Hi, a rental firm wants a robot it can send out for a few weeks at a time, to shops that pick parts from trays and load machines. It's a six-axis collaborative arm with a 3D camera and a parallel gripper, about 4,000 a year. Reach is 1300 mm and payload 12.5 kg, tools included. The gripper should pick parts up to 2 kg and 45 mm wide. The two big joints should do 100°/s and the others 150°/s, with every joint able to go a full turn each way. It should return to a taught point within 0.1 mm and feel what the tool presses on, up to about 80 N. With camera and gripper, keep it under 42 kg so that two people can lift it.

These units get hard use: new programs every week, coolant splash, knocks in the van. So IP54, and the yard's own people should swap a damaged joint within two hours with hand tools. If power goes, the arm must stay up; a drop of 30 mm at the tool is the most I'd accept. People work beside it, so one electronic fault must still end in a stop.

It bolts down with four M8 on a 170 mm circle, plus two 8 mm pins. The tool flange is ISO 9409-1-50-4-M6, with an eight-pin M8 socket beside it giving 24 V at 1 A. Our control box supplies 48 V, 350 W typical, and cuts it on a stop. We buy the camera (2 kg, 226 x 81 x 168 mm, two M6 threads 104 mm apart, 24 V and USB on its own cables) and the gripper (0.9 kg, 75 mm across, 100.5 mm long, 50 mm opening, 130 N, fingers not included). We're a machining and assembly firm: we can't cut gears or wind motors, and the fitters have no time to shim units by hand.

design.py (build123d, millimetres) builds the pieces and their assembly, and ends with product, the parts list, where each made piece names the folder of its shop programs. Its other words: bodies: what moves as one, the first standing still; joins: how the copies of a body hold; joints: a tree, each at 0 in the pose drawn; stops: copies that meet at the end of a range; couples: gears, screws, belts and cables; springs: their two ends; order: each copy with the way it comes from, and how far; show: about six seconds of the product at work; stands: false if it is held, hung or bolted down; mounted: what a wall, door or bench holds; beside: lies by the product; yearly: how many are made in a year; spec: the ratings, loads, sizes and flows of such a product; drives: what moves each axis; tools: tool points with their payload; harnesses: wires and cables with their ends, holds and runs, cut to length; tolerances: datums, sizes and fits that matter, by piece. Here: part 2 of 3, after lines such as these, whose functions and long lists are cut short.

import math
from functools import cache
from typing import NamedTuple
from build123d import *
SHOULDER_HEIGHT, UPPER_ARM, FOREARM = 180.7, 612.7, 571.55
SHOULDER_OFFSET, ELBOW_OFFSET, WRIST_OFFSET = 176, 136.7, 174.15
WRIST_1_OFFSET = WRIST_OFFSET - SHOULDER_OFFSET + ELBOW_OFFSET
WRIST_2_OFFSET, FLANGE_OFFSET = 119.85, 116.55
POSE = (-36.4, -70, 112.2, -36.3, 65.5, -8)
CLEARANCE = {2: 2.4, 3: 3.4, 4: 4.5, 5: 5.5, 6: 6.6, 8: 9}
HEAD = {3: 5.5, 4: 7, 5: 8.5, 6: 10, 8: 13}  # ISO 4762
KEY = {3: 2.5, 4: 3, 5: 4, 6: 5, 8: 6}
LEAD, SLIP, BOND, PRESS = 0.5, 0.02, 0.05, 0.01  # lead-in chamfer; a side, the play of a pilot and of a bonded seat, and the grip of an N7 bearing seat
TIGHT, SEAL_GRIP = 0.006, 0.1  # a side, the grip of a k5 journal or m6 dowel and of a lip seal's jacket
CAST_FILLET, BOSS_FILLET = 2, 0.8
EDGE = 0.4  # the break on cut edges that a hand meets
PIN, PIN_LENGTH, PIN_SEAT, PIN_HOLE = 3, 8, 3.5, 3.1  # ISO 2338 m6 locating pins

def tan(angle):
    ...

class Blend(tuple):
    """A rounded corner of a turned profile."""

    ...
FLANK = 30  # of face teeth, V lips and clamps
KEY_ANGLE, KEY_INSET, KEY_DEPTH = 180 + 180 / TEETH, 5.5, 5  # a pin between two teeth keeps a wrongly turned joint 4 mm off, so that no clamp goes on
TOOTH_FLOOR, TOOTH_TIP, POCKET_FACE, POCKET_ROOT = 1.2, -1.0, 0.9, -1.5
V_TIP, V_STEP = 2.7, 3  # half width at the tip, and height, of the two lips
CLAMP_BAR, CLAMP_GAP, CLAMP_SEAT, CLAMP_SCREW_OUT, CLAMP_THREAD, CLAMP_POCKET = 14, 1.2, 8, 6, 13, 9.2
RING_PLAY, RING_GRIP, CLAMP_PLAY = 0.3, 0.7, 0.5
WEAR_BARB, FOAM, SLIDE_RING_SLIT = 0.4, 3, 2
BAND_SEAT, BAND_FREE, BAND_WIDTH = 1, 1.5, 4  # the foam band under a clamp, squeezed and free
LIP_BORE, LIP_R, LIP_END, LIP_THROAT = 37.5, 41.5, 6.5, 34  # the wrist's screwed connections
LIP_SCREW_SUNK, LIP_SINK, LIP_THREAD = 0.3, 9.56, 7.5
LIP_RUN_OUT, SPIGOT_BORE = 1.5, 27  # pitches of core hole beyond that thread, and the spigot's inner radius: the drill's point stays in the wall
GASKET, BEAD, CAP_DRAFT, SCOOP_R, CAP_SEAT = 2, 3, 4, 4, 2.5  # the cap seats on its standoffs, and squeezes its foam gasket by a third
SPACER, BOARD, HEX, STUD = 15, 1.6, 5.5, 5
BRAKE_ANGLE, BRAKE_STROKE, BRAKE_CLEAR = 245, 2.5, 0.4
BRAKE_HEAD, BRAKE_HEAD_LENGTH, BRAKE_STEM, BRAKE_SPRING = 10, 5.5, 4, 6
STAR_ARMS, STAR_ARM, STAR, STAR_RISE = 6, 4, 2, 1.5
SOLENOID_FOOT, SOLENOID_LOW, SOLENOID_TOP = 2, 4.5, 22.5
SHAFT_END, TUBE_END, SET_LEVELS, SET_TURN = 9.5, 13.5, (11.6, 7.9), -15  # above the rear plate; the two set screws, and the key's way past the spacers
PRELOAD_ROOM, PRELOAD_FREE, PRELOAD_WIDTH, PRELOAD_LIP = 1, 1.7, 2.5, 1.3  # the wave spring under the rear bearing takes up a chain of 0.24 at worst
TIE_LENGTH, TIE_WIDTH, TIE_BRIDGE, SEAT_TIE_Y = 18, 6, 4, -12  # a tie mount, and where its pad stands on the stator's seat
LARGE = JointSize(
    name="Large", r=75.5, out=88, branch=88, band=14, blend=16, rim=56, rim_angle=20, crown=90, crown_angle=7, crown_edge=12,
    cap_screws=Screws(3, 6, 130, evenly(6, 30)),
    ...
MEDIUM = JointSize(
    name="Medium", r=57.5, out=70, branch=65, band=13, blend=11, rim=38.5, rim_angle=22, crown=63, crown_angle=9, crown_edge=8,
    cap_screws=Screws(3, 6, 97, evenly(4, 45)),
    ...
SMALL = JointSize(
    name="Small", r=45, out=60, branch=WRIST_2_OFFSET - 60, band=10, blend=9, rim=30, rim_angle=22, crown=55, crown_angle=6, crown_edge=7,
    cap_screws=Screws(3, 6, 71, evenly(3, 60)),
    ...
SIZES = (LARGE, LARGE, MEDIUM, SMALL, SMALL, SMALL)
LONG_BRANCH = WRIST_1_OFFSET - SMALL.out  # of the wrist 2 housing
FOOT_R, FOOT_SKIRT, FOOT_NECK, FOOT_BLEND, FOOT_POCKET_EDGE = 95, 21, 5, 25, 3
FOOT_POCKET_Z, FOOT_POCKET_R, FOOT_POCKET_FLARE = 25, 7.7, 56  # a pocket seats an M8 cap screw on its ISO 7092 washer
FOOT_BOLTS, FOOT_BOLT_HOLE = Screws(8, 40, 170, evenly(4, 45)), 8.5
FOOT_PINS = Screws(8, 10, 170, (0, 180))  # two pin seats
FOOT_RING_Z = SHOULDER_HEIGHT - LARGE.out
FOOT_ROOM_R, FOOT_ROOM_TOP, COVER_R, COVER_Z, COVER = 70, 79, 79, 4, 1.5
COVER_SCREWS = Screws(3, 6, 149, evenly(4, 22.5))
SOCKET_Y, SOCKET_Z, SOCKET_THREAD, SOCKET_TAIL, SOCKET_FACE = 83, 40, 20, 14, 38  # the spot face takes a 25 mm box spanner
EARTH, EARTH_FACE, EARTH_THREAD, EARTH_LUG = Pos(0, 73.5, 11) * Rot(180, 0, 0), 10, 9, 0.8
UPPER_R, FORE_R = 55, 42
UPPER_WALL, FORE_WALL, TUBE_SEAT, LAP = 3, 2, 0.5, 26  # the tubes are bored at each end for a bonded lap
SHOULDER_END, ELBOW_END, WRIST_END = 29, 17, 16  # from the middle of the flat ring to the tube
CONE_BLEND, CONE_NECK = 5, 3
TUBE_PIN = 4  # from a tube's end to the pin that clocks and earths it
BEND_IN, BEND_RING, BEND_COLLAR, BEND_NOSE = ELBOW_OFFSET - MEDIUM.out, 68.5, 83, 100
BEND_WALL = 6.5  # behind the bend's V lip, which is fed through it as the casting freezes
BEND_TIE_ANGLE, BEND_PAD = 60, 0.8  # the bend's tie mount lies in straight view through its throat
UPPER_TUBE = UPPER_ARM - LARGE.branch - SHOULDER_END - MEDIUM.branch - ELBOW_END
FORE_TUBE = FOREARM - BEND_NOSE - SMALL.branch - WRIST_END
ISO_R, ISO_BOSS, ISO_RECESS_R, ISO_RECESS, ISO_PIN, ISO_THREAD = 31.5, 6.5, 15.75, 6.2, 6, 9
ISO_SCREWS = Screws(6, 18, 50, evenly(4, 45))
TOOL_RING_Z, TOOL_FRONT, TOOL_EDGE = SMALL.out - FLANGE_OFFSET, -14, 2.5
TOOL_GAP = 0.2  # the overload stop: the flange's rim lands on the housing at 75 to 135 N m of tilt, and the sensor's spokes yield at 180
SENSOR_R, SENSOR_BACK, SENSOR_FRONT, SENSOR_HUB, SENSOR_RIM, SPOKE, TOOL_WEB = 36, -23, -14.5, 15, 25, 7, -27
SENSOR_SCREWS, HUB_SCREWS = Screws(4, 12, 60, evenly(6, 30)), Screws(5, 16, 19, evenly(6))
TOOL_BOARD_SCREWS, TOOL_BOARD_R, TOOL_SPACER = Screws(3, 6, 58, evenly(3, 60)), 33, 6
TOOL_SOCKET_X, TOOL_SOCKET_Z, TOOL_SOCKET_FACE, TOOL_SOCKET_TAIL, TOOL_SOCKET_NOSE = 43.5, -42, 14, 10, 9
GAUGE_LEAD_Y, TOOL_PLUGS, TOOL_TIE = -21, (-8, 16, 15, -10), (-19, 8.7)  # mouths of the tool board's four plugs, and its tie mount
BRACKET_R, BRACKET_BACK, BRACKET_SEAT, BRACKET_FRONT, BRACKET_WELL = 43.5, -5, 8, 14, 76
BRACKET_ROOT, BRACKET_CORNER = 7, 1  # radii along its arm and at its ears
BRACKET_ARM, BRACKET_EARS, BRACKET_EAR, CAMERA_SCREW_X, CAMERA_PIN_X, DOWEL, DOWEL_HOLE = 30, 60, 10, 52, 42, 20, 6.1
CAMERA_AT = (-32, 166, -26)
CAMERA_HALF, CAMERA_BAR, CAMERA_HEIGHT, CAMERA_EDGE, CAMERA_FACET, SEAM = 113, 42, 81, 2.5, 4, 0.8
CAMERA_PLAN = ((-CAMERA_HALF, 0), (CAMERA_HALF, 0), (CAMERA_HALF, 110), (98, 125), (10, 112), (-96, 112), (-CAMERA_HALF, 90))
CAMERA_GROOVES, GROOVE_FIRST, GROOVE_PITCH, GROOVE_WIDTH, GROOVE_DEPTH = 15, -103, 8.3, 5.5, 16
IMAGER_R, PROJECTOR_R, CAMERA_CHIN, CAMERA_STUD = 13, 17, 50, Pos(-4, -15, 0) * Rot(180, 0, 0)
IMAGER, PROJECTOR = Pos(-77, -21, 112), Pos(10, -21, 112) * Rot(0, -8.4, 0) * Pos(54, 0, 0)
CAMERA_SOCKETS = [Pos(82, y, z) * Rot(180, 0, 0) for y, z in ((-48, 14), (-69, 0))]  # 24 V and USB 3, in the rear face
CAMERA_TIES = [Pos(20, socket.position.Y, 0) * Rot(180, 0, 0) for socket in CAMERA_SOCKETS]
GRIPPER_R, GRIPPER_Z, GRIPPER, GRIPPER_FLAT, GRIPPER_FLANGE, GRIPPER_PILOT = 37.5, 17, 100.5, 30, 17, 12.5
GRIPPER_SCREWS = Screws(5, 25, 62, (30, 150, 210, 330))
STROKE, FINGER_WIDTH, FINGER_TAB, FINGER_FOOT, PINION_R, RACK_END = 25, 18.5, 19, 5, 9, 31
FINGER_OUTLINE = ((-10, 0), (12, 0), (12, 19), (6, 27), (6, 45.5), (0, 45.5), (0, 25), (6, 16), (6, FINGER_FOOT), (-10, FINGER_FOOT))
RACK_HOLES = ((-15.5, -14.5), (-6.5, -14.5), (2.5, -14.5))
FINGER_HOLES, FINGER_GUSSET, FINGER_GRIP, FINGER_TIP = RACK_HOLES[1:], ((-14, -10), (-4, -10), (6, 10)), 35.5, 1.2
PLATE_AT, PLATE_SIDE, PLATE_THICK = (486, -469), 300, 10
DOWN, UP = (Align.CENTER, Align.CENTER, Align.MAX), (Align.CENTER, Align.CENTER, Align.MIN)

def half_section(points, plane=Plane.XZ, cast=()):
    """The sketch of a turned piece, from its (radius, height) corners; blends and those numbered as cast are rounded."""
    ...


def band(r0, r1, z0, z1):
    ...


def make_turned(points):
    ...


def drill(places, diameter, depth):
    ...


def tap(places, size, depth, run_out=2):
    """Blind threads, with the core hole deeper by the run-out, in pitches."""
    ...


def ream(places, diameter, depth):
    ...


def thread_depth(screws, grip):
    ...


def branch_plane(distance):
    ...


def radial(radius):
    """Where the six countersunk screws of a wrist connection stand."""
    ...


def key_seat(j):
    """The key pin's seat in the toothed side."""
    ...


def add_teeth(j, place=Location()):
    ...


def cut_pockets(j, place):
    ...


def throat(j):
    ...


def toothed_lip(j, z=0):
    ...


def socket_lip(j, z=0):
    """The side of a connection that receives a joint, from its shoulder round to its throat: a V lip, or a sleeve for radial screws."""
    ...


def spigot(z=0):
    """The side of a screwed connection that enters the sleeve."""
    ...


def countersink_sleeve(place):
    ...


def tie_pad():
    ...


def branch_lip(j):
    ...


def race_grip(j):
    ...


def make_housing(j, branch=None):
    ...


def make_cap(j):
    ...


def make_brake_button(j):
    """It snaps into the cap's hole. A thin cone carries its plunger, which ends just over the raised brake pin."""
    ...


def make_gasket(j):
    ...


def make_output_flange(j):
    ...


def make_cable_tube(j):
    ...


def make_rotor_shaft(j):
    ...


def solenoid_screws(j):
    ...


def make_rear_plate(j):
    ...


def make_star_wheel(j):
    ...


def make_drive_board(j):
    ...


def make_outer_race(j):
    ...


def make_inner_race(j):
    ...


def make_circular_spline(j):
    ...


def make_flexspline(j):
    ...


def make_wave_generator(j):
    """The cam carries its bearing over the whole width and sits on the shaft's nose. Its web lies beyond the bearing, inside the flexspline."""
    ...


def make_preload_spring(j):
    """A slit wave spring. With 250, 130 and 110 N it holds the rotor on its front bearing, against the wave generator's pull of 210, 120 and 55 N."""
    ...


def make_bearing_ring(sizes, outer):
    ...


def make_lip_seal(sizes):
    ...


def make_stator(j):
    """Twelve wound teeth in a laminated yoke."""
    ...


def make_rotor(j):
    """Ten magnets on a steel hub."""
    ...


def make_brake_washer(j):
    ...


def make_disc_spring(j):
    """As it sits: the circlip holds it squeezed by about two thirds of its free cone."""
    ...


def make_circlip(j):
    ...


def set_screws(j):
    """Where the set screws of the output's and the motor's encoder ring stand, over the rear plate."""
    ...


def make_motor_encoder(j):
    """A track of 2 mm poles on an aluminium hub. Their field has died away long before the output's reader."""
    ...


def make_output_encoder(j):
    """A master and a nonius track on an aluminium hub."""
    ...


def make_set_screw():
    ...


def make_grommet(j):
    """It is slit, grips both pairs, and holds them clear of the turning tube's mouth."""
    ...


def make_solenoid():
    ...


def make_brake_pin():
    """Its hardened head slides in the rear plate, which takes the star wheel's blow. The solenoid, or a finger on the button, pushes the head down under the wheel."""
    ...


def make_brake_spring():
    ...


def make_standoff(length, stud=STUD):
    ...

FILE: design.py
@cache
def make_screw(size, length, head="cap"):
    """ISO 4762 cap, ISO 7380 button or ISO 10642 countersunk screw."""
    r, tip = size / 2, 0.12 * size
    crown = {"cap": [(r, 0), (HEAD[size] / 2, 0), (HEAD[size] / 2, 0.9 * size), (0.45 * HEAD[size], size)],
             "button": [(r, 0), (1.9 * r, 0), (1.9 * r, 0.17 * r), (1.7 * r, 0.5 * r), (0.85 * r, 1.1 * r)],
             "sunk": [(r, -1.24 * r), (2.24 * r, 0)]}[head]
    top = crown[-1][1]
    with BuildPart() as screw:
        revolve(half_section([(0, -length), (r - tip, -length), (r, tip - length), *crown, (0, top)]), Axis.Z)
        with BuildSketch(Plane.XY.offset(top)):
            RegularPolygon((KEY[size] - 0.5 * (head != "cap")) / 2, 6, major_radius=False)
        extrude(amount=-size * (0.55 if head == "cap" else 0.4), mode=Mode.SUBTRACT)
    return screw.part


# ================================================================ clamps and rings
def clamp_profile(j):
    half, inner, groove = j.band / 2 - CLAMP_PLAY, j.r - j.flat_ring - CLAMP_BAR, j.v_tip + BAND_SEAT
    flank = lambda r: V_TIP + (j.v_tip - r) * tan(FLANK)
    upper = [(j.r - j.flat_ring, half), (inner, half), (inner, flank(inner)), (groove, flank(groove))]
    return upper + [(r, -z) for r, z in reversed(upper)]


def clamp_screw(j):
    return Pos(j.v_tip + CLAMP_SCREW_OUT, CLAMP_SEAT, 0) * Rot(-90, 0, 0)


def clamp_thread(j):
    return Pos(-j.v_tip - CLAMP_SCREW_OUT, CLAMP_GAP / 2, 0) * Rot(90, 0, 0)


def clamp_pocket(j):
    with BuildSketch(Plane(clamp_screw(j))) as pocket:
        with Locations((4, 0)):
            SlotCenterToCenter(8, CLAMP_POCKET)
    return pocket.sketch


def make_clamp_half(j):
    """One end takes a screw's head, the other its partner's thread."""
    with BuildPart() as half:
        revolve(half_section(clamp_profile(j)), Axis.Z)
        split(bisect_by=Plane.ZX.offset(CLAMP_GAP / 2))
        drill([clamp_screw(j)], CLEARANCE[5], CLAMP_SEAT)
        extrude(clamp_pocket(j), amount=j.r, dir=(0, 1, 0), mode=Mode.SUBTRACT)
        tap([clamp_thread(j)], 5, CLAMP_THREAD)
    return half.part


def make_flat_ring(j):
    """Its bore is under size, so that it grips."""
    return make_turned(band(j.r - j.flat_ring - RING_GRIP, j.r, RING_PLAY - j.band / 2, j.band / 2 - RING_PLAY))


def make_wear_ring(j):
    bore = j.v_tip - V_STEP if j.v_tip else j.race_pitch + 1
    return make_turned(band(bore, j.race_r + WEAR_BARB, 0, j.wear_ring))  # it snaps into a groove in the housing's mouth


def make_foam_seal(j):
    neck, edge = (j.v_tip - V_STEP, j.race_r - 2) if j.v_tip else (j.race_pitch, LIP_R - 0.2)
    return make_turned(band(neck - RING_GRIP, edge, 0, j.foam_seal))  # it grips the output flange's neck, or in a wrist the inner race


def make_foam_band(j):
    """It lies round both lips and shuts the gaps between their teeth; the clamp squeezes it by a third."""
    return make_turned(band(j.v_tip, j.v_tip + BAND_FREE, -BAND_WIDTH / 2, BAND_WIDTH / 2))


def slide_ring_profile():
    return band(LIP_R, SMALL.r - SMALL.flat_ring, RING_PLAY - SMALL.band / 2, SMALL.band / 2 - RING_PLAY)


def make_slide_ring():
    with BuildPart() as ring:  # slit, to be opened over the sleeve
        revolve(half_section(slide_ring_profile()), Axis.Z)
        with Locations((LIP_R, 0, 0)):
            Box(10, SLIDE_RING_SLIT, SMALL.band, mode=Mode.SUBTRACT)
    return ring.part


# ================================================================ foot
def foot_profile():
    top = FOOT_RING_Z - LARGE.band / 2
    return [(COVER_R + EDGE, 0), (FOOT_R - 0.8, 0), (FOOT_R, 0.8), Blend(FOOT_R - 0.4, FOOT_SKIRT, FOOT_BLEND), Blend(LARGE.r + 0.2, top - FOOT_NECK, FOOT_BLEND),
            (LARGE.r, top - EDGE), (LARGE.r - EDGE, top), *socket_lip(LARGE, FOOT_RING_Z), (throat(LARGE) + 1, FOOT_ROOM_TOP),
            Blend(FOOT_ROOM_R - 2, FOOT_ROOM_TOP - 5, CAST_FILLET), (FOOT_ROOM_R, COVER_Z), (COVER_R, COVER_Z), (COVER_R, EDGE)]


@cache
def foot_pockets():
    apex = FOOT_BOLTS.circle / 2 - FOOT_POCKET_R / math.sin(math.radians(FOOT_POCKET_FLARE))
    with BuildPart() as pockets:
        for angle in FOOT_BOLTS.angles:
            with BuildSketch(Plane.XY.offset(FOOT_POCKET_Z).rotated((0, 0, angle))) as vee:
                Polygon((apex, 0), *[(apex + 30, side * 30 * tan(FOOT_POCKET_FLARE)) for side in (-1, 1)], align=None)
                fillet(vee.vertices().sort_by(Axis.X)[0], FOOT_POCKET_R)
            extrude(amount=FOOT_RING_Z - LARGE.band / 2 - FOOT_POCKET_Z, taper=-1.2)
    return pockets.part


def foot_body(profile):
    """The turned shape with its four bolt pockets, whose flanks blend into the cone."""
    with BuildPart() as body:
        revolve(half_section(profile), Axis.Z)
        add(foot_pockets(), mode=Mode.SUBTRACT)
        fillet([e for e in body.edges(Select.NEW) if e.center().Z > FOOT_POCKET_Z + 0.01], FOOT_POCKET_EDGE)
    return body.part


BASE_SOCKET = Pos(0, SOCKET_Y, SOCKET_Z) * Rot(-90, 0, 0)


def make_foot():
    with BuildPart() as foot:
        add(foot_body(foot_profile()))
        cut_pockets(LARGE, Pos(0, 0, FOOT_RING_Z))
        drill(FOOT_BOLTS.at(FOOT_POCKET_Z), FOOT_BOLT_HOLE, FOOT_POCKET_Z)
        ream(FOOT_PINS.at(0, True), FOOT_PINS.size, FOOT_PINS.length)
        drill([EARTH * Rot(180, 0, 0)], EARTH_FACE, EARTH.position.Z)
        tap([EARTH], 4, EARTH_THREAD)
        tap(COVER_SCREWS.at(COVER_Z, True), 3, thread_depth(COVER_SCREWS, COVER))
        drill([BASE_SOCKET], SOCKET_THREAD, 25)
        drill([BASE_SOCKET * Rot(180, 0, 0)], SOCKET_FACE, 20)
    return foot.part


def make_foot_cover():
    with BuildPart() as cover:
        Cylinder(COVER_R - 0.5, COVER, align=UP)
        drill(COVER_SCREWS.at(COVER), CLEARANCE[3], COVER)
    return cover.part


def make_panel_socket(thread, tail, across, nose, length):
    """A round panel connector: threaded tail, hexagon, and a hollow nose for the plug."""
    with BuildPart() as socket:
        Cylinder(thread / 2, tail, align=DOWN)
        with BuildSketch():
            RegularPolygon(across / 2, 6, major_radius=False)
        extrude(amount=3)
        Cylinder(nose / 2, length, align=UP)
        drill([Pos(0, 0, length)], 0.75 * nose, length - 3)
    return socket.part


# ================================================================ upper arm and forearm
def tube_profile(r, wall, length):
    seat, bore, deep = r - wall + TUBE_SEAT, r - wall, LAP + 1
    end = [(bore, deep + TUBE_SEAT), (seat, deep), (seat, LEAD), (seat + LEAD, 0), (r, 0)]
    return end + [(x, length - z) for x, z in reversed(end)]


def tube_pin(r, z, angle=180):
    return Rot(0, 0, angle) * Pos(r, 0, z) * Rot(0, 90, 0)


UPPER_PINS = [tube_pin(UPPER_R, z) for z in (TUBE_PIN, UPPER_TUBE - TUBE_PIN)]
FORE_PINS = [tube_pin(FORE_R, z, 0) for z in (TUBE_PIN, FORE_TUBE - TUBE_PIN)]
END_PINS = {LARGE: tube_pin(UPPER_R, SHOULDER_END + TUBE_PIN), MEDIUM: tube_pin(UPPER_R, ELBOW_END + TUBE_PIN), SMALL: tube_pin(FORE_R, WRIST_END + TUBE_PIN, 0)}
BEND_PIN = branch_plane(0).location * tube_pin(FORE_R, BEND_NOSE + TUBE_PIN)


def pinned_tube(profile, pins):
    with BuildPart() as tube:
        revolve(half_section(profile), Axis.Z)
        drill(pins, PIN, PIN_LENGTH)
    return tube.part


def make_upper_arm_tube():
    return pinned_tube(tube_profile(UPPER_R, UPPER_WALL, UPPER_TUBE), UPPER_PINS)


def make_forearm_tube():
    return pinned_tube(tube_profile(FORE_R, FORE_WALL, FORE_TUBE), FORE_PINS)


def lap(r, wall, z):
    """The shoulder and spigot that a tube is bonded on."""
    seat = r - wall + TUBE_SEAT - BOND
    return [(r, z), (seat, z), (seat, z + LAP - 1), (seat - LEAD, z + LAP), (r - wall - 3, z + LAP)]


def upper_end_profile(j):
    end, shoulder, bore = SHOULDER_END if j is LARGE else ELBOW_END, j.band / 2, UPPER_R - UPPER_WALL - 3
    inside = [(bore, TOOTH_FLOOR)] if j is LARGE else [(bore, end + 1), (throat(j), end - 5), (throat(j), TOOTH_FLOOR)]
    cone = [Blend(j.r - 0.5, shoulder + 4, CONE_BLEND), Blend(UPPER_R, end - CONE_NECK, CONE_BLEND)]
    return [*toothed_lip(j), (j.v_tip - V_STEP, shoulder), (j.r - 0.5, shoulder), *cone, *lap(UPPER_R, UPPER_WALL, end), *inside]


def make_upper_arm_end(j):
    with BuildPart() as end:
        revolve(half_section(upper_end_profile(j)), Axis.Z)
        add_teeth(j)
        drill([END_PINS[j]], PIN, PIN_LENGTH)
    return end.part


def forearm_end_profile():
    shoulder, rim = LIP_END + 0.2, SMALL.r - 0.5
    return [(SPIGOT_BORE, -SMALL.band / 2), *spigot(), (LIP_BORE - SLIP, shoulder), (rim - EDGE, shoulder), (rim, shoulder + EDGE), (rim, shoulder + 3),
            *lap(FORE_R, FORE_WALL, WRIST_END), (FORE_R - FORE_WALL - 3, WRIST_END - 2), (SPIGOT_BORE, shoulder - 1)]


def make_forearm_end():
    with BuildPart() as end:
        revolve(half_section(forearm_end_profile()), Axis.Z)
        tap(radial(LIP_BORE), 4, LIP_THREAD, LIP_RUN_OUT)
        drill([END_PINS[SMALL]], PIN, PIN_LENGTH)
    return end.part


def make_tie_mount():
    bore = UPPER_R - UPPER_WALL - 3
    with BuildPart() as mount:
        Box(TIE_LENGTH, TIE_WIDTH, 1.4, align=UP)
        Box(7, TIE_WIDTH, TIE_BRIDGE, align=UP)
        with Locations((0, 0, 1.4)):
            Box(4, TIE_WIDTH, 1.4, align=UP, mode=Mode.SUBTRACT)
        with Locations((0, 0, bore + 0.01)):
            Cylinder(bore, 20, rotation=(0, -90, 0), mode=Mode.INTERSECT)
    return mount.part


BEND_R = BEND_IN - MEDIUM.band / 2
BEND_TIE = Pos(BEND_R, 0, BEND_R) * Rot(0, 90 - BEND_TIE_ANGLE, 0) * Pos(0, 0, BEND_PAD + MEDIUM.wall - MEDIUM.r - BEND_R)


def collar_profile():
    """The elbow bend's stepped collar, along the forearm."""
    r, z0, z1, bore = MEDIUM.r, BEND_RING - MEDIUM.band / 2, BEND_RING + MEDIUM.band / 2, FORE_R - FORE_WALL - 3
    groove = [(r, z0 - EDGE), (r - EDGE, z0), (r - MEDIUM.flat_ring, z0), (r - MEDIUM.flat_ring, z1), (r - EDGE, z1), (r, z1 + EDGE)]
    return [(r - MEDIUM.wall, BEND_R), (r, BEND_R), *groove, Blend(r, BEND_COLLAR, CONE_BLEND),
            Blend(FORE_R, BEND_NOSE - CONE_NECK, CONE_BLEND), *lap(FORE_R, FORE_WALL, BEND_NOSE), (bore, BEND_NOSE - CONE_NECK - 2), (r - MEDIUM.wall - 2, BEND_COLLAR - 3)]


def quarter_bend(outer, inner=0):
    with BuildPart() as bend:
        with BuildSketch(Plane.XY.offset(BEND_R)):
            Circle(outer)
            if inner:
                Circle(inner, mode=Mode.SUBTRACT)
        revolve(axis=Axis((BEND_R, 0, BEND_R), (0, -1, 0)), revolution_arc=90)
    return bend.part


def bend_wall():
    """The wall behind the bend's V lip."""
    with BuildPart() as wall:
        add(quarter_bend(MEDIUM.r - 1))
        split(bisect_by=Plane.XY.offset(BEND_R - BEND_WALL))
        drill([Pos(0, 0, BEND_R)], 2 * throat(MEDIUM), BEND_WALL + 1)
    return wall.part


def make_elbow_bend():
    with BuildPart() as bend:
        add(quarter_bend(MEDIUM.r, MEDIUM.r - MEDIUM.wall))
        chamfer(bend.faces().filter_by(Plane.XY)[0].outer_wire().edges(), EDGE)
        add(bend_wall())
        add(BEND_TIE * tie_pad())
        add(Pos(0, 0, BEND_IN) * make_turned(branch_lip(MEDIUM)))
        add(branch_plane(0).location * make_turned(collar_profile()))
        cut_pockets(MEDIUM, Pos(0, 0, BEND_IN))
        drill([BEND_PIN], PIN, PIN_LENGTH)
    return bend.part


# ================================================================ tool end
TOOL_SLEEVE = Pos(0, 0, TOOL_RING_Z) * Rot(180, 0, 0)
TOOL_SOCKET = Pos(TOOL_SOCKET_X, 0, TOOL_SOCKET_Z) * Rot(0, 90, 0)
TOOL_BOARD = Pos(0, 0, TOOL_WEB - TOOL_SPACER) * Rot(180, 0, 0)
O_RING_ROOM = 1.4  # a 2 mm sponge cord: it presses on the measuring flange with about 15 N
O_RING_Z = TOOL_FRONT + TOOL_GAP - O_RING_ROOM / 2


def tool_housing_profile():
    sleeve, groove = [(r, TOOL_RING_Z - z) for r, z in reversed(socket_lip(SMALL))], O_RING_Z - O_RING_ROOM / 2
    shoulder = sleeve[-1][1]
    outside = [(SMALL.r - EDGE, shoulder), (SMALL.r, shoulder + EDGE), (SMALL.r, TOOL_FRONT - EDGE), (SMALL.r - EDGE, TOOL_FRONT)]
    return [*sleeve, *outside, (41.3, TOOL_FRONT), (41.3, groove), (38, groove), (38, SENSOR_BACK + 4),
            (SENSOR_R, SENSOR_BACK + 2), (SENSOR_R, SENSOR_BACK), (SENSOR_RIM, SENSOR_BACK), (SENSOR_RIM, TOOL_WEB), (LIP_THROAT, TOOL_WEB)]


def make_tool_housing():
    with BuildPart() as housing:
        revolve(half_section(tool_housing_profile()), Axis.Z)
        countersink_sleeve(TOOL_SLEEVE)
        drill(SENSOR_SCREWS.at(SENSOR_BACK), CLEARANCE[4], SENSOR_BACK - TOOL_WEB)
        drill(TOOL_BOARD_SCREWS.at(SENSOR_BACK), 3, SENSOR_BACK - TOOL_WEB)
        drill([TOOL_SOCKET], 8, 12)
        drill([TOOL_SOCKET * Rot(180, 0, 0)], TOOL_SOCKET_FACE, 5)
    return housing.part


def sensor_windows():
    with BuildSketch() as windows:
        Circle(SENSOR_RIM)
        Circle(SENSOR_HUB, mode=Mode.SUBTRACT)
        for angle in (0, 90):
            Rectangle(2 * SENSOR_R, SPOKE, rotation=angle, mode=Mode.SUBTRACT)
        fillet(windows.vertices(), 2.5)
    return windows.sketch


def sensor_profile():
    r = SENSOR_R - SLIP
    return [(4, SENSOR_BACK), (r - LEAD, SENSOR_BACK), (r, SENSOR_BACK + LEAD), (r, SENSOR_FRONT), (4 + LEAD, SENSOR_FRONT), (4, SENSOR_FRONT - LEAD)]


def make_sensor_body():
    """The six-axis force sensor: a hub on four spokes that carry strain gauges at both roots. 100 N along the axis give them 12 microstrain, the wrist's peak torque 1030."""
    with BuildPart() as body:
        revolve(half_section(sensor_profile()), Axis.Z)
        extrude(sensor_windows(), amount=SENSOR_BACK, dir=(0, 0, 1), mode=Mode.SUBTRACT)
        drill(SENSOR_SCREWS.at(SENSOR_FRONT), 4, SENSOR_FRONT - SENSOR_BACK)
        drill(HUB_SCREWS.at(SENSOR_FRONT), CLEARANCE[5], SENSOR_FRONT - SENSOR_BACK)
    return body.part


def make_gauge_foil():
    return make_turned(band(SENSOR_HUB + 0.5, SENSOR_RIM - 0.5, SENSOR_BACK - 0.4, SENSOR_BACK))


def make_o_ring():
    with BuildPart() as ring:
        Torus(40, 1)
    return ring.part


def tool_flange_profile():
    back = TOOL_FRONT + TOOL_GAP
    return [(0, SENSOR_FRONT - 3), (4 - SLIP - LEAD, SENSOR_FRONT - 3), (4 - SLIP, SENSOR_FRONT - 2.5), (4 - SLIP, SENSOR_FRONT), (SENSOR_HUB, SENSOR_FRONT), (SENSOR_HUB, back),
            (SMALL.r - EDGE, back), (SMALL.r, back + EDGE), Blend(SMALL.r, -ISO_BOSS, TOOL_EDGE), (ISO_R - SLIP, -ISO_BOSS), (ISO_R - SLIP, -LEAD), (ISO_R - SLIP - LEAD, 0),
            (ISO_RECESS_R + LEAD, 0), (ISO_RECESS_R, -LEAD), (ISO_RECESS_R, -ISO_RECESS), (0, -ISO_RECESS)]


def iso_pin(z):
    return Pos(ISO_SCREWS.circle / 2, 0, z)


def make_dowel(d, length):
    r, end = d / 2 + TIGHT, d / 10
    return make_turned([(0, 0), (r - end, 0), (r, end), (r, length - end), (r - end, length), (0, length)])


def make_tool_flange():
    with BuildPart() as flange:
        revolve(half_section(tool_flange_profile()), Axis.Z)
        tap(ISO_SCREWS.at(0), 6, ISO_THREAD)
        ream([iso_pin(0)], ISO_PIN, ISO_RECESS)
        drill(HUB_SCREWS.at(-ISO_RECESS), 5, -ISO_RECESS - SENSOR_FRONT)
    return flange.part


def make_tool_board():
    with BuildPart() as board:
        with BuildSketch():
            Circle(TOOL_BOARD_R)
            with Locations((0, -GAUGE_LEAD_Y + 7)):
                RectangleRounded(17, 20, 2, mode=Mode.SUBTRACT)
            with Locations(*TOOL_BOARD_SCREWS.points):
                Circle(1.6, mode=Mode.SUBTRACT)
        extrude(amount=BOARD)
    return board.part


# ================================================================ camera and gripper
CAMERA_SEAT = CAMERA_AT[1] - CAMERA_HEIGHT
CAMERA_SCREWS = [Pos(side * CAMERA_SCREW_X, CAMERA_SEAT - BRACKET_EAR, (BRACKET_BACK + BRACKET_FRONT) / 2) * Rot(90, 0, 0) for side in (-1, 1)]
CAMERA_PINS = [Pos(side * CAMERA_PIN_X, CAMERA_SEAT, (BRACKET_BACK + BRACKET_FRONT) / 2) * Rot(-90, 0, 0) for side in (-1, 1)]
CAMERA_THREADS = [Pos(*CAMERA_AT).inverse() * p * Pos(0, 0, -BRACKET_EAR) for p in CAMERA_SCREWS]


def bracket_outline():
    with BuildSketch() as outline:
        Circle(BRACKET_R)
        with Locations((0, CAMERA_SEAT)):
            Rectangle(2 * BRACKET_ARM, CAMERA_SEAT, align=(Align.CENTER, Align.MAX))
            Rectangle(2 * BRACKET_EARS, BRACKET_EAR, align=(Align.CENTER, Align.MAX))
        fillet([v for v in outline.vertices() if abs(abs(v.X) - BRACKET_ARM) < 0.01], BRACKET_ROOT)
        fillet([v for v in outline.vertices() if abs(abs(v.X) - BRACKET_EARS) < 0.01], BRACKET_CORNER)
    return outline.sketch


def make_camera_bracket():
    thick = BRACKET_FRONT - BRACKET_BACK
    with BuildPart() as bracket:
        extrude(Pos(0, 0, BRACKET_BACK) * bracket_outline(), amount=thick, dir=(0, 0, 1))
        drill([Pos(0, 0, 0)], 2 * ISO_R, -BRACKET_BACK)
        drill([Pos(0, 0, BRACKET_FRONT)], BRACKET_WELL, BRACKET_FRONT - BRACKET_SEAT)
        levels = bracket.edges().group_by(Axis.Z)
        chamfer(levels[0] + levels[-1], EDGE)
        drill([Pos(0, 0, BRACKET_FRONT)], 2 * ISO_RECESS_R, thick)
        drill(ISO_SCREWS.at(BRACKET_FRONT), CLEARANCE[6], thick)
        drill([iso_pin(BRACKET_FRONT)], DOWEL_HOLE, thick)
        drill(CAMERA_SCREWS, CLEARANCE[6], BRACKET_EAR)
        drill(CAMERA_PINS, PIN, BRACKET_EAR)
    return bracket.part


COUPLING_SEAT = GRIPPER_Z - 6.2


def coupling_profile():
    pilot, low = ISO_RECESS_R - SLIP, BRACKET_SEAT - 3
    return [(GRIPPER_PILOT, low), (pilot - LEAD, low), (pilot, low + LEAD), (pilot, BRACKET_SEAT), (GRIPPER_R, BRACKET_SEAT), (GRIPPER_R, GRIPPER_Z),
            (GRIPPER_PILOT + LEAD, GRIPPER_Z), (GRIPPER_PILOT, GRIPPER_Z - LEAD)]


def make_gripper_coupling():
    thick = GRIPPER_Z - BRACKET_SEAT
    with BuildPart() as coupling:
        revolve(half_section(coupling_profile()), Axis.Z)
        drill(ISO_SCREWS.at(GRIPPER_Z), CLEARANCE[6], thick)
        drill(ISO_SCREWS.at(GRIPPER_Z), HEAD[6] + 0.5, GRIPPER_Z - COUPLING_SEAT)
        drill([iso_pin(GRIPPER_Z)], DOWEL_HOLE, thick)
        drill(GRIPPER_SCREWS.at(GRIPPER_Z), 5, thick)
    return coupling.part


def camera_plan(points, y):
    return half_section(points, Plane.XZ.offset(-y))

def make_camera():
    seam = lambda x: min(110, 90 + (x + CAMERA_HALF) * 20 / CAMERA_HALF)
    belly = lambda nose, corner: [(-95, 0), (95, 0), (95, corner), (28, nose), (-28, nose), (-95, corner)]
    line = [(x, seam(x)) for x in (-CAMERA_HALF, 0, CAMERA_HALF)]
    with BuildPart() as camera:
        extrude(camera_plan(CAMERA_PLAN, 0), amount=CAMERA_BAR, dir=(0, -1, 0))
        fillet(camera.faces().sort_by(Axis.Y)[-1].edges().filter_by(Axis.Z), CAMERA_EDGE)
        for (x0, z0), (x1, z1), (x, z) in ((line[1], line[0], CAMERA_PLAN[5]), (line[2], CAMERA_PLAN[4], CAMERA_PLAN[3])):  # the front cover's two facets
            normal = Vector(x1 - x0, 0, z1 - z0).cross(Vector(x - x0, -CAMERA_FACET, z - z0))
            with BuildPart(mode=Mode.SUBTRACT):
                with Locations(((x0 + x1) / 2, 0, z)):
                    Box(abs(x1 - x0), 20, 60)
                split(bisect_by=Plane((x0, 0, z0), z_dir=normal))
        loft([*[camera_plan(belly(111.5, 80), -y) for y in (CAMERA_BAR, CAMERA_CHIN)], camera_plan(belly(90, 76), -CAMERA_HEIGHT)], ruled=True)
        extrude(half_section([(0, 2), (0, -19), (-CAMERA_HEIGHT, -43), (-CAMERA_HEIGHT, 2)], Plane.YZ.offset(-95)), amount=66, dir=(1, 0, 0))
        chamfer([e for e in camera.edges().filter_by(Axis.Z) if e.center().Z < 0 and e.center().Y > -1], CAMERA_EDGE)
        for x in (GROOVE_FIRST + k * GROOVE_PITCH for k in range(CAMERA_GROOVES)):  # cooling fins
            end = seam(x) - 4
            groove = [(1, 3), (1, end), (-GROOVE_DEPTH, end - 12), (-GROOVE_DEPTH, 3)]
            extrude(half_section(groove, Plane.YZ.offset(x)), amount=GROOVE_WIDTH / 2, both=True, mode=Mode.SUBTRACT)
        with Locations(*[(x, -51, 112) for x in range(-12, 25, 7)]):  # vents in the nose and along the belly
            Box(4, 50, 26, mode=Mode.SUBTRACT)
        with Locations(*[(x, -62, 80 + (x + 95) * 0.35) for x in range(-88, -18, 7)]):
            Box(4, 32, 20, mode=Mode.SUBTRACT)
        with BuildPart(mode=Mode.SUBTRACT):  # the front cover's seam, over the top and down both sides
            extrude(camera_plan([(x, z - 0.2) for x, z in line] + [(x, z - 0.2 - SEAM) for x, z in reversed(line)], 0), amount=CAMERA_BAR, dir=(0, -1, 0))
            with BuildSketch():
                with Locations((0, -SEAM)):
                    RectangleRounded(2 * (CAMERA_HALF - SEAM), CAMERA_HEIGHT, CAMERA_EDGE - SEAM, align=(Align.CENTER, Align.MAX))
            extrude(amount=CAMERA_HALF, mode=Mode.SUBTRACT)
        with Locations((CAMERA_PLAN[4][0], 0, CAMERA_PLAN[4][1])):  # the seam between the two front panes
            Box(SEAM, 2 * CAMERA_BAR, 2 * SEAM, mode=Mode.SUBTRACT)
        drill([IMAGER * Pos(0, 0, 1)], 2 * IMAGER_R, 3.5)
        drill([PROJECTOR * Pos(0, 0, 1)], 2 * PROJECTOR_R, 3.5)
        drill([p * Pos(0, 0, 15) for p in CAMERA_SOCKETS], 18, 25)
        with Locations(*CAMERA_SOCKETS):  # the sockets' inserts
            Cylinder(6, 10, align=DOWN)
        drill(CAMERA_THREADS, 6, 10)
        hole, slot = (Pos(*CAMERA_AT).inverse() * pin for pin in CAMERA_PINS)
        drill([hole * Rot(180, 0, 0)], PIN + 2 * SLIP, KEY_DEPTH)
        with BuildSketch(Plane(slot)):
            SlotCenterToCenter(1, PIN + 2 * SLIP)
        extrude(amount=KEY_DEPTH, mode=Mode.SUBTRACT)
    return camera.part


def make_window(radius):
    return make_turned(band(0, radius, -2.5, -0.5))


def make_camera_stud():
    return make_turned([(0, 0), (6, 0), (6, 2), (4.5, 2), (4.5, 11), (3.5, 12), (0, 12)])


def gripper_flats():
    """What the head's two flats and its round edges take from the turned shape."""
    with BuildPart() as waste:
        with Locations((0, 0, 55)):
            Cylinder(GRIPPER_R + 5, GRIPPER, align=UP)
        with BuildPart(mode=Mode.SUBTRACT) as head:
            with BuildSketch() as outline:
                Circle(GRIPPER_R)
                Rectangle(3 * GRIPPER_R, 2 * GRIPPER_FLAT, mode=Mode.INTERSECT)
                fillet([v for v in outline.vertices() if abs(v.Y) > 1], 12)
            extrude(amount=GRIPPER)
            fillet(head.faces().sort_by(Axis.Z)[-1].edges(), 2.5)
    return waste.part


def make_gripper_body():
    r, lid = GRIPPER_R, GRIPPER - 6
    with BuildPart() as body:
        with BuildSketch(Plane.XZ):
            with BuildLine():
                Polyline((r, 15), (r, 0), (GRIPPER_PILOT - SLIP, 0), (GRIPPER_PILOT - SLIP, -3), (0, -3), (0, GRIPPER), (r, GRIPPER),
                         (r, lid + 0.4), (r - 0.5, lid), (r, lid - 0.4), (r, 78))
                Spline((r, 78), (31, 64), (24, 50), tangents=((0, -1), (0, -1)))
                Spline((24, 50), (30, 32), (r, 15), tangents=((0, -1), (0, -1)))
            make_face()
        revolve(axis=Axis.Z)
        add(gripper_flats(), mode=Mode.SUBTRACT)
        with BuildSketch(Plane.XY.offset(86)):  # sunk covers over the ends of the racks' ways
            with GridLocations(0, 28, 1, 2):
                Rectangle(2 * r, 11)
            Circle(r - 0.6, mode=Mode.SUBTRACT)
        extrude(amount=15, mode=Mode.SUBTRACT)
        for angle in GRIPPER_SCREWS.angles:  # scoops for the four screws
            with BuildSketch(Plane.XY.offset(GRIPPER_FLANGE).rotated((0, 0, angle))) as vee:
                Polygon((23, 0), (48, -25), (48, 25), align=None)
                fillet(vee.vertices().sort_by(Axis.X)[0], 5.5)
            extrude(amount=32, mode=Mode.SUBTRACT)
        drill(GRIPPER_SCREWS.at(GRIPPER_FLANGE), CLEARANCE[5], GRIPPER_FLANGE)
        for turn in (Rot(0, 0, 0), Rot(0, 0, 180)):
            drill([turn * Pos(x, GRIPPER_FLAT, 75.5) * Rot(-90, 0, 0) for x in (-9, 9)], 3, 6)
            for screw in (turn * Pos(x, 25.5, GRIPPER) for x in (-15, 15)):  # the lid's screws
                drill([screw], 6.5, 3.3)
                add(screw * Pos(0, 0, -3.3) * make_screw(3, 6))
            extrude(turn * rack_section(0.05), amount=RACK_END, both=True, mode=Mode.SUBTRACT)
        with BuildSketch(Plane.XY.offset(GRIPPER)):  # the seam of the cover between the racks
            RectangleRounded(2 * RACK_END, 2 * PINION_R - 2, 2)
            RectangleRounded(2 * RACK_END - SEAM, 2 * PINION_R - 2 - SEAM, 2 - SEAM / 2, mode=Mode.SUBTRACT)
        extrude(amount=-SEAM, mode=Mode.SUBTRACT)
        drill([Pos(0, 0, GRIPPER - 2.95)], 2 * PINION_R + 1, 7.1)
        drill([Pos(0, 0, GRIPPER - 3)], 6.06, 20.05)
    return body.part


def rack_section(play):
    inner, outer, low = -PINION_R + play, -18 - play, GRIPPER - 10 - play
    return half_section([(inner, GRIPPER + 0.3), (inner, low), (outer - 1.5, low), (outer - 1.5, GRIPPER - 6 + play), (outer, GRIPPER - 6 + play), (outer, GRIPPER + 0.3)], Plane.YZ)


FINGER = Pos(STROKE, 0, GRIPPER + 0.3)


def make_gripper_rack():
    with BuildPart() as rack:
        extrude(Pos(RACK_END, 0, 0) * rack_section(0), amount=2 * RACK_END - STROKE - 1, dir=(-1, 0, 0))
        drill([FINGER * Pos(x, y, 0) for x, y in RACK_HOLES], 3, 7)
    return rack.part


def make_gripper_pinion():
    top = GRIPPER - 3
    return make_turned([(0, top - 20), (3, top - 20), (3, top - 7), (PINION_R - 0.05, top - 7), (PINION_R - 0.05, top), (0, top)])


def make_finger():
    with BuildPart() as finger:
        extrude(half_section(FINGER_OUTLINE, Plane.XZ.offset(FINGER_TAB)), amount=FINGER_TAB + FINGER_WIDTH / 2, dir=(0, 1, 0))
        with Locations((0, -FINGER_WIDTH / 2, FINGER_FOOT)):
            Box(40, 20, 50, align=(Align.CENTER, Align.MAX, Align.MIN), mode=Mode.SUBTRACT)
        with BuildSketch() as notch:  # room for the other finger's foot, beside a gusset
            Polygon(*FINGER_GUSSET, (FINGER_GUSSET[0][0], FINGER_GUSSET[2][1]), align=None)
            fillet(notch.vertices().sort_by_distance((*FINGER_GUSSET[1], 0))[0], 2.5)
        extrude(amount=FINGER_FOOT, mode=Mode.SUBTRACT)
        chamfer(finger.edges().group_by(Axis.Z)[-1].filter_by(Axis.X), FINGER_TIP)
        drill([Pos(x, y, FINGER_FOOT) for x, y in FINGER_HOLES], CLEARANCE[3], FINGER_FOOT)
    return finger.part


def make_calibration_plate():
    with BuildPart() as plate:
        with BuildSketch():
            RectangleRounded(PLATE_SIDE, PLATE_SIDE, 2)
        extrude(amount=PLATE_THICK)
    return plate.part


# ================================================================ the chain of frames
def frame(origin, x, z):
    return Plane(origin, x, z).location


def turn(axis):
    return Rot(0, 0, POSE[axis - 1])


OUT1 = Pos(0, 0, SHOULDER_HEIGHT)
J1 = OUT1 * turn(1)
OUT2 = J1 * branch_plane(SHOULDER_OFFSET).location
J2 = OUT2 * turn(2)
J3 = J2 * Pos(UPPER_ARM, 0, 0) * Rot(0, 0, 180)
OUT3 = J3 * Rot(0, 0, 180) * turn(3)
BEND = OUT3 * Pos(0, 0, -ELBOW_OFFSET)
J4 = BEND * frame((FOREARM, 0, 0), (-1, 0, 0), (0, 0, -1))
OUT4 = J4 * turn(4)
J5 = OUT4 * frame((0, 0, -WRIST_1_OFFSET), (0, 0, 1), (1, 0, 0))
OUT5 = J5 * turn(5)
J6 = OUT5 * frame((0, 0, -WRIST_2_OFFSET), (0, 0, 1), (1, 0, 0))
OUT6 = J6 * turn(6)
TOOL = OUT6 * frame((0, 0, -FLANGE_OFFSET), (1, 0, 0), (0, 0, -1))
CAMERA, HAND = TOOL * Pos(*CAMERA_AT), TOOL * Pos(0, 0, GRIPPER_Z)
HOUSINGS, OUTPUTS = (J1, J2, J3, J4, J5, J6), (OUT1, OUT2, OUT3, OUT4, OUT5, OUT6)
RINGS = [out * Pos(0, 0, -j.out) for out, j in zip(OUTPUTS, SIZES)]
SHOULDER_RING, ELBOW_RING, WRIST_RING = (HOUSINGS[k] * branch_plane(SIZES[k].branch).location for k in (1, 2, 3))
CONNECTIONS = {LARGE: [*RINGS[:2], SHOULDER_RING], MEDIUM: [ELBOW_RING, RINGS[2]], SMALL: [WRIST_RING, *RINGS[3:]]}
HALVES = (Rot(0, 0, 0), Rot(0, 0, 180))
FOOT_TIE_Z, FOOT_ROOM_SLOPE = 32, 2 / (FOOT_ROOM_TOP - 5 - COVER_Z)
SEAT_TIES = {0: 8, 4: 9, 5: 10}  # the mounts in the housings that a joint's output enters directly


def lap_tie(end, bore, z):
    return end * Pos(bore - 3, 0, z + LAP - 10) * Rot(0, -90, 0)


TIE_MOUNTS = [Rot(0, 0, -45) * frame((0, FOOT_ROOM_R - (FOOT_TIE_Z - COVER_Z) * FOOT_ROOM_SLOPE, FOOT_TIE_Z), (0, -FOOT_ROOM_SLOPE, 1), (0, -1, -FOOT_ROOM_SLOPE)),
              lap_tie(SHOULDER_RING, UPPER_R - UPPER_WALL, SHOULDER_END), lap_tie(ELBOW_RING, UPPER_R - UPPER_WALL, ELBOW_END),
              BEND * BEND_TIE, lap_tie(WRIST_RING, FORE_R - FORE_WALL, WRIST_END), *[CAMERA * tie for tie in CAMERA_TIES],
              *[HOUSINGS[k] * SIZES[k].tie for k in SEAT_TIES], TOOL * TOOL_BOARD * Pos(*TOOL_TIE, BOARD)]
KEY_PINS = [ring * key_seat(j) for j in (LARGE, MEDIUM) for ring in CONNECTIONS[j]]
TUBE_PINS = [SHOULDER_RING * END_PINS[LARGE], ELBOW_RING * END_PINS[MEDIUM], BEND * BEND_PIN, WRIST_RING * END_PINS[SMALL]]


@cache
def module(j):
    """Where each piece of a joint stands: in the housing's frame or in the output's."""
    here, high = [Location()], lambda *levels: [Pos(0, 0, z) for z in levels]
    posts, ring = j.cap_screws.at, Pos(0, 0, j.z_deck) * Rot(0, 0, SET_TURN)
    on_housing = {
        "housing": here, "cap": here, "gasket": [j.rim_plane.offset(-GASKET).location], "outer race": here, "circular spline": here, "rear plate": here,
        "rotor shaft": here, "wave generator": here, "stator": high(j.z_stack), "rotor": high(j.z_stack), "rotor seal": high(j.z_web + 0.5), "tube seal": high(j.z_spline),
        "front bearing inner ring": high(j.z_front), "front bearing outer ring": high(j.z_front), "rear bearing inner ring": high(j.z_rear), "rear bearing outer ring": high(j.z_rear),
        "brake friction washer": high(j.z_washer, j.z_star + STAR), "brake star wheel": [Pos(0, 0, j.z_star) * Rot(0, 0, BRAKE_ANGLE + 180 / STAR_ARMS)],
        "brake disc spring": high(*[j.z_discs + k * j.discs.thick for k in range(j.discs.count)]),
        "preload spring": high(j.z_rear - PRELOAD_ROOM), "plate pin": [j.plate_pin * Pos(0, 0, -PIN_SEAT)],
        "circlip": high(j.z_clip), "motor encoder ring": [ring], "drive board": high(j.z_board), "wear ring": high(j.z_ring - j.wear_ring),
        "set screw": [ring * set_screws(j)[1]], "grommet": high(j.z_board),
        "brake button": [j.button] * bool(j.v_tip), "solenoid": [j.brake], "solenoid spring": [j.brake * Pos(0, 0, SOLENOID_TOP - BRAKE_SPRING)], "solenoid screw": [p * Pos(0, 0, SOLENOID_FOOT) for p in solenoid_screws(j)],
        "race screw": j.race_screws.at(j.z_seat - race_grip(j), True), "spline screw": j.spline_screws.at(j.z_spline, True),
        "generator screw": j.generator_screws.at(j.z_spline - j.generator_web, True), "plate screw": j.plate_screws.at(j.z_deck), "spacer": posts(j.z_deck),
        "cap screw": [Pos(*p, z) for p, z in zip(j.cap_screws.points, j.cap_seats)],
        **{length: [p for p, own in zip(posts(j.z_board + BOARD), j.standoffs) if own == length] for length in j.standoffs}}
    on_output = {
        "inner race": here, "flexspline": here, "output flange": here, "cable tube": here, "output encoder ring": high(j.z_deck), "foam seal": high(j.z_foam),
        "set screw": [Pos(0, 0, j.z_deck) * set_screws(j)[0]], "flexspline screw": j.cup_screws.at(j.z_cup + j.boss[2]), "flange screw": j.flange_screws.at(j.z_flange, True)}
    return on_housing, on_output


def places(role, axis):
    return [origin[axis] * p for origin, table in zip((HOUSINGS, OUTPUTS), module(SIZES[axis])) for p in table.get(role, [])]


def fitted(role, piece, *sizes):
    """The copies of a piece in all joints, or in those of some sizes."""
    return [p * piece for axis, j in enumerate(SIZES) if j in (sizes or SIZES) for p in places(role, axis)]


def cap_screw(screws):
    return make_screw(screws.size, screws.length)


if __name__ == "__main__":
    small_housing, finger, rack, slide_ring, tie_mount = make_housing(SMALL), make_finger(), make_gripper_rack(), make_slide_ring(), make_tie_mount()
    locating_pin = make_dowel(PIN, PIN_LENGTH)
    clamp_half = {j: make_clamp_half(j) for j in (LARGE, MEDIUM)}
    flat_ring = {j: make_flat_ring(j) for j in CONNECTIONS}
    assembly = Compound(children=[
        Location() * make_foot(),  # Foot-1
        Pos(0, 0, COVER_Z - COVER) * make_foot_cover(),  # Foot cover-1
        *[p * make_screw(3, 6, "button") for p in COVER_SCREWS.at(COVER_Z - COVER, True)],  # Foot cover screw
        BASE_SOCKET * make_panel_socket(SOCKET_THREAD, SOCKET_TAIL, 25, 23, 22),  # Base socket-1
        EARTH * Pos(0, 0, EARTH_LUG) * make_screw(4, 8),  # Earth screw-1
        *fitted("housing", make_housing(LARGE), LARGE),  # Large housing
        *fitted("cap", make_cap(LARGE), LARGE),  # Large cap
        *fitted("brake button", make_brake_button(LARGE), LARGE),  # Large brake button
        *fitted("gasket", make_gasket(LARGE), LARGE),  # Large gasket
        *fitted("output flange", make_output_flange(LARGE), LARGE),  # Large output flange
        *fitted("cable tube", make_cable_tube(LARGE), LARGE),  # Large cable tube
        *fitted("outer race", make_outer_race(LARGE), LARGE),  # Large outer race
        *fitted("inner race", make_inner_race(LARGE), LARGE),  # Large inner race
        *fitted("circular spline", make_circular_spline(LARGE), LARGE),  # Large circular spline
        *fitted("flexspline", make_flexspline(LARGE), LARGE),  # Large flexspline
        *fitted("wave generator", make_wave_generator(LARGE), LARGE),  # Large wave generator
        *fitted("rotor shaft", make_rotor_shaft(LARGE), LARGE),  # Large rotor shaft
        *fitted("stator", make_stator(LARGE), LARGE),  # Large stator
        *fitted("rotor", make_rotor(LARGE), LARGE),  # Large rotor
        *fitted("rotor seal", make_lip_seal(LARGE.seal), LARGE),  # Large rotor seal
        *fitted("tube seal", make_lip_seal(LARGE.tube_seal), LARGE),  # Large tube seal
        *fitted("front bearing inner ring", make_bearing_ring(LARGE.front, False), LARGE),  # Large front bearing inner ring
        *fitted("front bearing outer ring", make_bearing_ring(LARGE.front, True), LARGE),  # Large front bearing outer ring
        *fitted("rear bearing inner ring", make_bearing_ring(LARGE.rear, False), LARGE),  # Large rear bearing inner ring
        *fitted("rear bearing outer ring", make_bearing_ring(LARGE.rear, True), LARGE),  # Large rear bearing outer ring
        *fitted("rear plate", make_rear_plate(LARGE), LARGE),  # Large rear plate
        *fitted("preload spring", make_preload_spring(LARGE), LARGE),  # Large preload spring
        *fitted("brake friction washer", make_brake_washer(LARGE), LARGE),  # Large brake friction washer
        *fitted("brake star wheel", make_star_wheel(LARGE), LARGE),  # Large brake star wheel
        *fitted("brake disc spring", make_disc_spring(LARGE), LARGE),  # Large brake disc spring
        *fitted("circlip", make_circlip(LARGE), LARGE),  # Large circlip
        *fitted("motor encoder ring", make_motor_encoder(LARGE), LARGE),  # Large motor encoder ring
        *fitted("output encoder ring", make_output_encoder(LARGE), LARGE),  # Large output encoder ring
        *fitted("drive board", make_drive_board(LARGE), LARGE),  # Large drive board
        *fitted("race screw", cap_screw(LARGE.race_screws), LARGE),  # Large race screw
        *fitted("spline screw", cap_screw(LARGE.spline_screws), LARGE),  # Large spline screw
        *fitted("flexspline screw", cap_screw(LARGE.cup_screws), LARGE),  # Large flexspline screw
        *fitted("flange screw", cap_screw(LARGE.flange_screws), LARGE),  # Large flange screw
        *fitted("generator screw", cap_screw(LARGE.generator_screws), LARGE),  # Large generator screw
        *fitted("plate screw", cap_screw(LARGE.plate_screws), LARGE),  # Large plate screw
        *fitted("wear ring", make_wear_ring(LARGE), LARGE),  # Large wear ring
        *fitted("foam seal", make_foam_seal(LARGE), LARGE),  # Large foam seal
        *fitted("housing", make_housing(MEDIUM), MEDIUM),  # Medium housing
        *fitted("cap", make_cap(MEDIUM), MEDIUM),  # Medium cap
        *fitted("brake button", make_brake_button(MEDIUM), MEDIUM),  # Medium brake button
        *fitted("gasket", make_gasket(MEDIUM), MEDIUM),  # Medium gasket
        *fitted("output flange", make_output_flange(MEDIUM), MEDIUM),  # Medium output flange
        *fitted("cable tube", make_cable_tube(MEDIUM), MEDIUM),  # Medium cable tube
        *fitted("outer race", make_outer_race(MEDIUM), MEDIUM),  # Medium outer race
        *fitted("inner race", make_inner_race(MEDIUM), MEDIUM),  # Medium inner race
        *fitted("circular spline", make_circular_spline(MEDIUM), MEDIUM),  # Medium circular spline
        *fitted("flexspline", make_flexspline(MEDIUM), MEDIUM),  # Medium flexspline
        *fitted("wave generator", make_wave_generator(MEDIUM), MEDIUM),  # Medium wave generator
        *fitted("rotor shaft", make_rotor_shaft(MEDIUM), MEDIUM),  # Medium rotor shaft
        *fitted("stator", make_stator(MEDIUM), MEDIUM),  # Medium stator
        *fitted("rotor", make_rotor(MEDIUM), MEDIUM),  # Medium rotor
        *fitted("rotor seal", make_lip_seal(MEDIUM.seal), MEDIUM),  # Medium rotor seal
        *fitted("tube seal", make_lip_seal(MEDIUM.tube_seal), MEDIUM),  # Medium tube seal
        *fitted("front bearing inner ring", make_bearing_ring(MEDIUM.front, False), MEDIUM),  # Medium front bearing inner ring
        *fitted("front bearing outer ring", make_bearing_ring(MEDIUM.front, True), MEDIUM),  # Medium front bearing outer ring
        *fitted("rear bearing inner ring", make_bearing_ring(MEDIUM.rear, False), MEDIUM),  # Medium rear bearing inner ring
        *fitted("rear bearing outer ring", make_bearing_ring(MEDIUM.rear, True), MEDIUM),  # Medium rear bearing outer ring
        *fitted("rear plate", make_rear_plate(MEDIUM), MEDIUM),  # Medium rear plate
        *fitted("preload spring", make_preload_spring(MEDIUM), MEDIUM),  # Medium preload spring
        *fitted("brake friction washer", make_brake_washer(MEDIUM), MEDIUM),  # Medium brake friction washer
        *fitted("brake star wheel", make_star_wheel(MEDIUM), MEDIUM),  # Medium brake star wheel
        *fitted("brake disc spring", make_disc_spring(MEDIUM), MEDIUM),  # Medium brake disc spring
        *fitted("circlip", make_circlip(MEDIUM), MEDIUM),  # Medium circlip
        *fitted("motor encoder ring", make_motor_encoder(MEDIUM), MEDIUM),  # Medium motor encoder ring
        *fitted("output encoder ring", make_output_encoder(MEDIUM), MEDIUM),  # Medium output encoder ring
        *fitted("drive board", make_drive_board(MEDIUM), MEDIUM),  # Medium drive board
        *fitted("race screw", cap_screw(MEDIUM.race_screws), MEDIUM),  # Medium race screw
        *fitted("spline screw", cap_screw(MEDIUM.spline_screws), MEDIUM),  # Medium spline screw
        *fitted("flexspline screw", cap_screw(MEDIUM.cup_screws), MEDIUM),  # Medium flexspline screw
        *fitted("flange screw", cap_screw(MEDIUM.flange_screws), MEDIUM),  # Medium flange screw
        *fitted("generator screw", cap_screw(MEDIUM.generator_screws), MEDIUM),  # Medium generator screw
        *fitted("plate screw", cap_screw(MEDIUM.plate_screws), MEDIUM),  # Medium plate screw
        *fitted("wear ring", make_wear_ring(MEDIUM), MEDIUM),  # Medium wear ring
        *fitted("foam seal", make_foam_seal(MEDIUM), MEDIUM),  # Medium foam seal
        *[place * small_housing for place in (J4, J6)],  # Small housing
        J5 * make_housing(SMALL, LONG_BRANCH),  # Wrist 2 housing-1
        *fitted("cap", make_cap(SMALL), SMALL),  # Small cap
        *fitted("gasket", make_gasket(SMALL), SMALL),  # Small gasket
        *fitted("output flange", make_output_flange(SMALL), SMALL),  # Small output flange
        *fitted("cable tube", make_cable_tube(SMALL), SMALL),  # Small cable tube
        *fitted("outer race", make_outer_race(SMALL), SMALL),  # Small outer race
        *fitted("inner race", make_inner_race(SMALL), SMALL),  # Small inner race
        *fitted("circular spline", make_circular_spline(SMALL), SMALL),  # Small circular spline
        *fitted("flexspline", make_flexspline(SMALL), SMALL),  # Small flexspline
        *fitted("wave generator", make_wave_generator(SMALL), SMALL),  # Small wave generator
        *fitted("rotor shaft", make_rotor_shaft(SMALL), SMALL),  # Small rotor shaft
        *fitted("stator", make_stator(SMALL), SMALL),  # Small stator
        *fitted("rotor", make_rotor(SMALL), SMALL),  # Small rotor
        *fitted("rotor seal", make_lip_seal(SMALL.seal), SMALL),  # Small rotor seal
        *fitted("tube seal", make_lip_seal(SMALL.tube_seal), SMALL),  # Small tube seal
        *fitted("front bearing inner ring", make_bearing_ring(SMALL.front, False), SMALL),  # Small front bearing inner ring
        *fitted("front bearing outer ring", make_bearing_ring(SMALL.front, True), SMALL),  # Small front bearing outer ring
        *fitted("rear bearing inner ring", make_bearing_ring(SMALL.rear, False), SMALL),  # Small rear bearing inner ring
        *fitted("rear bearing outer ring", make_bearing_ring(SMALL.rear, True), SMALL),  # Small rear bearing outer ring
        *fitted("rear plate", make_rear_plate(SMALL), SMALL),  # Small rear plate
        *fitted("preload spring", make_preload_spring(SMALL), SMALL),  # Small preload spring
        *fitted("brake friction washer", make_brake_washer(SMALL), SMALL),  # Small brake friction washer
        *fitted("brake star wheel", make_star_wheel(SMALL), SMALL),  # Small brake star wheel
        *fitted("brake disc spring", make_disc_spring(SMALL), SMALL),  # Small brake disc spring
        *fitted("circlip", make_circlip(SMALL), SMALL),  # Small circlip
        *fitted("motor encoder ring", make_motor_encoder(SMALL), SMALL),  # Small motor encoder ring
        *fitted("output encoder ring", make_output_encoder(SMALL), SMALL),  # Small output encoder ring
        *fitted("drive board", make_drive_board(SMALL), SMALL),  # Small drive board
        *fitted("race screw", cap_screw(SMALL.race_screws), SMALL),  # Small race screw
        *fitted("spline screw", cap_screw(SMALL.spline_screws), SMALL),  # Small spline screw
        *fitted("flexspline screw", cap_screw(SMALL.cup_screws), SMALL),  # Small flexspline screw
        *fitted("flange screw", cap_screw(SMALL.flange_screws), SMALL),  # Small flange screw
        *fitted("generator screw", cap_screw(SMALL.generator_screws), SMALL),  # Small generator screw
        *fitted("plate screw", cap_screw(SMALL.plate_screws), SMALL),  # Small plate screw
        *fitted("wear ring", make_wear_ring(SMALL), SMALL),  # Small wear ring
        *fitted("foam seal", make_foam_seal(SMALL), SMALL),  # Small foam seal
        *fitted("grommet", make_grommet(LARGE), LARGE, MEDIUM),  # Large grommet
        *fitted("grommet", make_grommet(SMALL), SMALL),  # Small grommet
        *fitted("plate pin", locating_pin),  # Plate pin
        *fitted("set screw", make_set_screw()),  # Encoder set screw
        *fitted("solenoid", make_solenoid()),  # Brake solenoid
        *fitted("solenoid", make_brake_pin()),  # Brake pin
        *fitted("solenoid spring", make_brake_spring()),  # Brake pin spring
        *fitted("solenoid screw", make_screw(3, 6)),  # Solenoid screw
        *fitted("spacer", make_standoff(SPACER)),  # Board spacer
        *fitted(5, make_standoff(5)),  # Standoff 5
        *fitted(6, make_standoff(6)),  # Standoff 6
        *fitted(10, make_standoff(10)),  # Standoff 10
        *fitted(12, make_standoff(12)),  # Standoff 12
        *fitted(16, make_standoff(16)),  # Standoff 16
        *fitted(20, make_standoff(20)),  # Standoff 20
        *fitted(25, make_standoff(25)),  # Standoff 25
        *fitted("cap screw", make_screw(3, 6, "button")),  # Cap screw
        *[ring * make_foam_band(LARGE) for ring in CONNECTIONS[LARGE]],  # Large foam band
        *[ring * make_foam_band(MEDIUM) for ring in CONNECTIONS[MEDIUM]],  # Medium foam band
        *[ring * half * clamp_half[LARGE] for ring in CONNECTIONS[LARGE] for half in HALVES],  # Large clamp half
        *[ring * half * clamp_half[MEDIUM] for ring in CONNECTIONS[MEDIUM] for half in HALVES],  # Medium clamp half
        *[ring * half * clamp_screw(j) * make_screw(5, 20) for j in (LARGE, MEDIUM) for ring in CONNECTIONS[j] for half in HALVES],  # Clamp screw
        *[ring * p * make_screw(4, 10, "sunk") for ring in CONNECTIONS[SMALL] for p in radial(LIP_R - LIP_SCREW_SUNK)],  # Wrist screw
        *[ring * slide_ring for ring in CONNECTIONS[SMALL]],  # Slide ring
        *[ring * flat_ring[LARGE] for ring in CONNECTIONS[LARGE]],  # Large flat ring
        *[ring * flat_ring[MEDIUM] for ring in (*CONNECTIONS[MEDIUM], BEND * branch_plane(BEND_RING).location)],  # Medium flat ring
        *[ring * flat_ring[SMALL] for ring in CONNECTIONS[SMALL]],  # Small flat ring
        SHOULDER_RING * make_upper_arm_end(LARGE),  # Upper arm shoulder end-1
        SHOULDER_RING * Pos(0, 0, SHOULDER_END) * make_upper_arm_tube(),  # Upper arm tube-1
        ELBOW_RING * make_upper_arm_end(MEDIUM),  # Upper arm elbow end-1
        BEND * make_elbow_bend(),  # Elbow bend-1
        WRIST_RING * Pos(0, 0, WRIST_END) * make_forearm_tube(),  # Forearm tube-1
        WRIST_RING * make_forearm_end(),  # Forearm end-1
        *[place * tie_mount for place in TIE_MOUNTS],  # Tie mount
        *[seat * Pos(0, 0, -PIN_SEAT) * locating_pin for seat in KEY_PINS],  # Key pin
        *[hole * Pos(0, 0, -PIN_LENGTH) * locating_pin for hole in TUBE_PINS],  # Tube pin
        TOOL * make_tool_housing(),  # Tool housing-1
        TOOL * make_sensor_body(),  # Force sensor body-1
        TOOL * make_gauge_foil(),  # Strain gauge foil-1
        TOOL * make_tool_flange(),  # Tool flange-1
        TOOL * Pos(0, 0, O_RING_Z) * make_o_ring(),  # Tool O-ring-1
        TOOL * TOOL_BOARD * make_tool_board(),  # Tool board-1
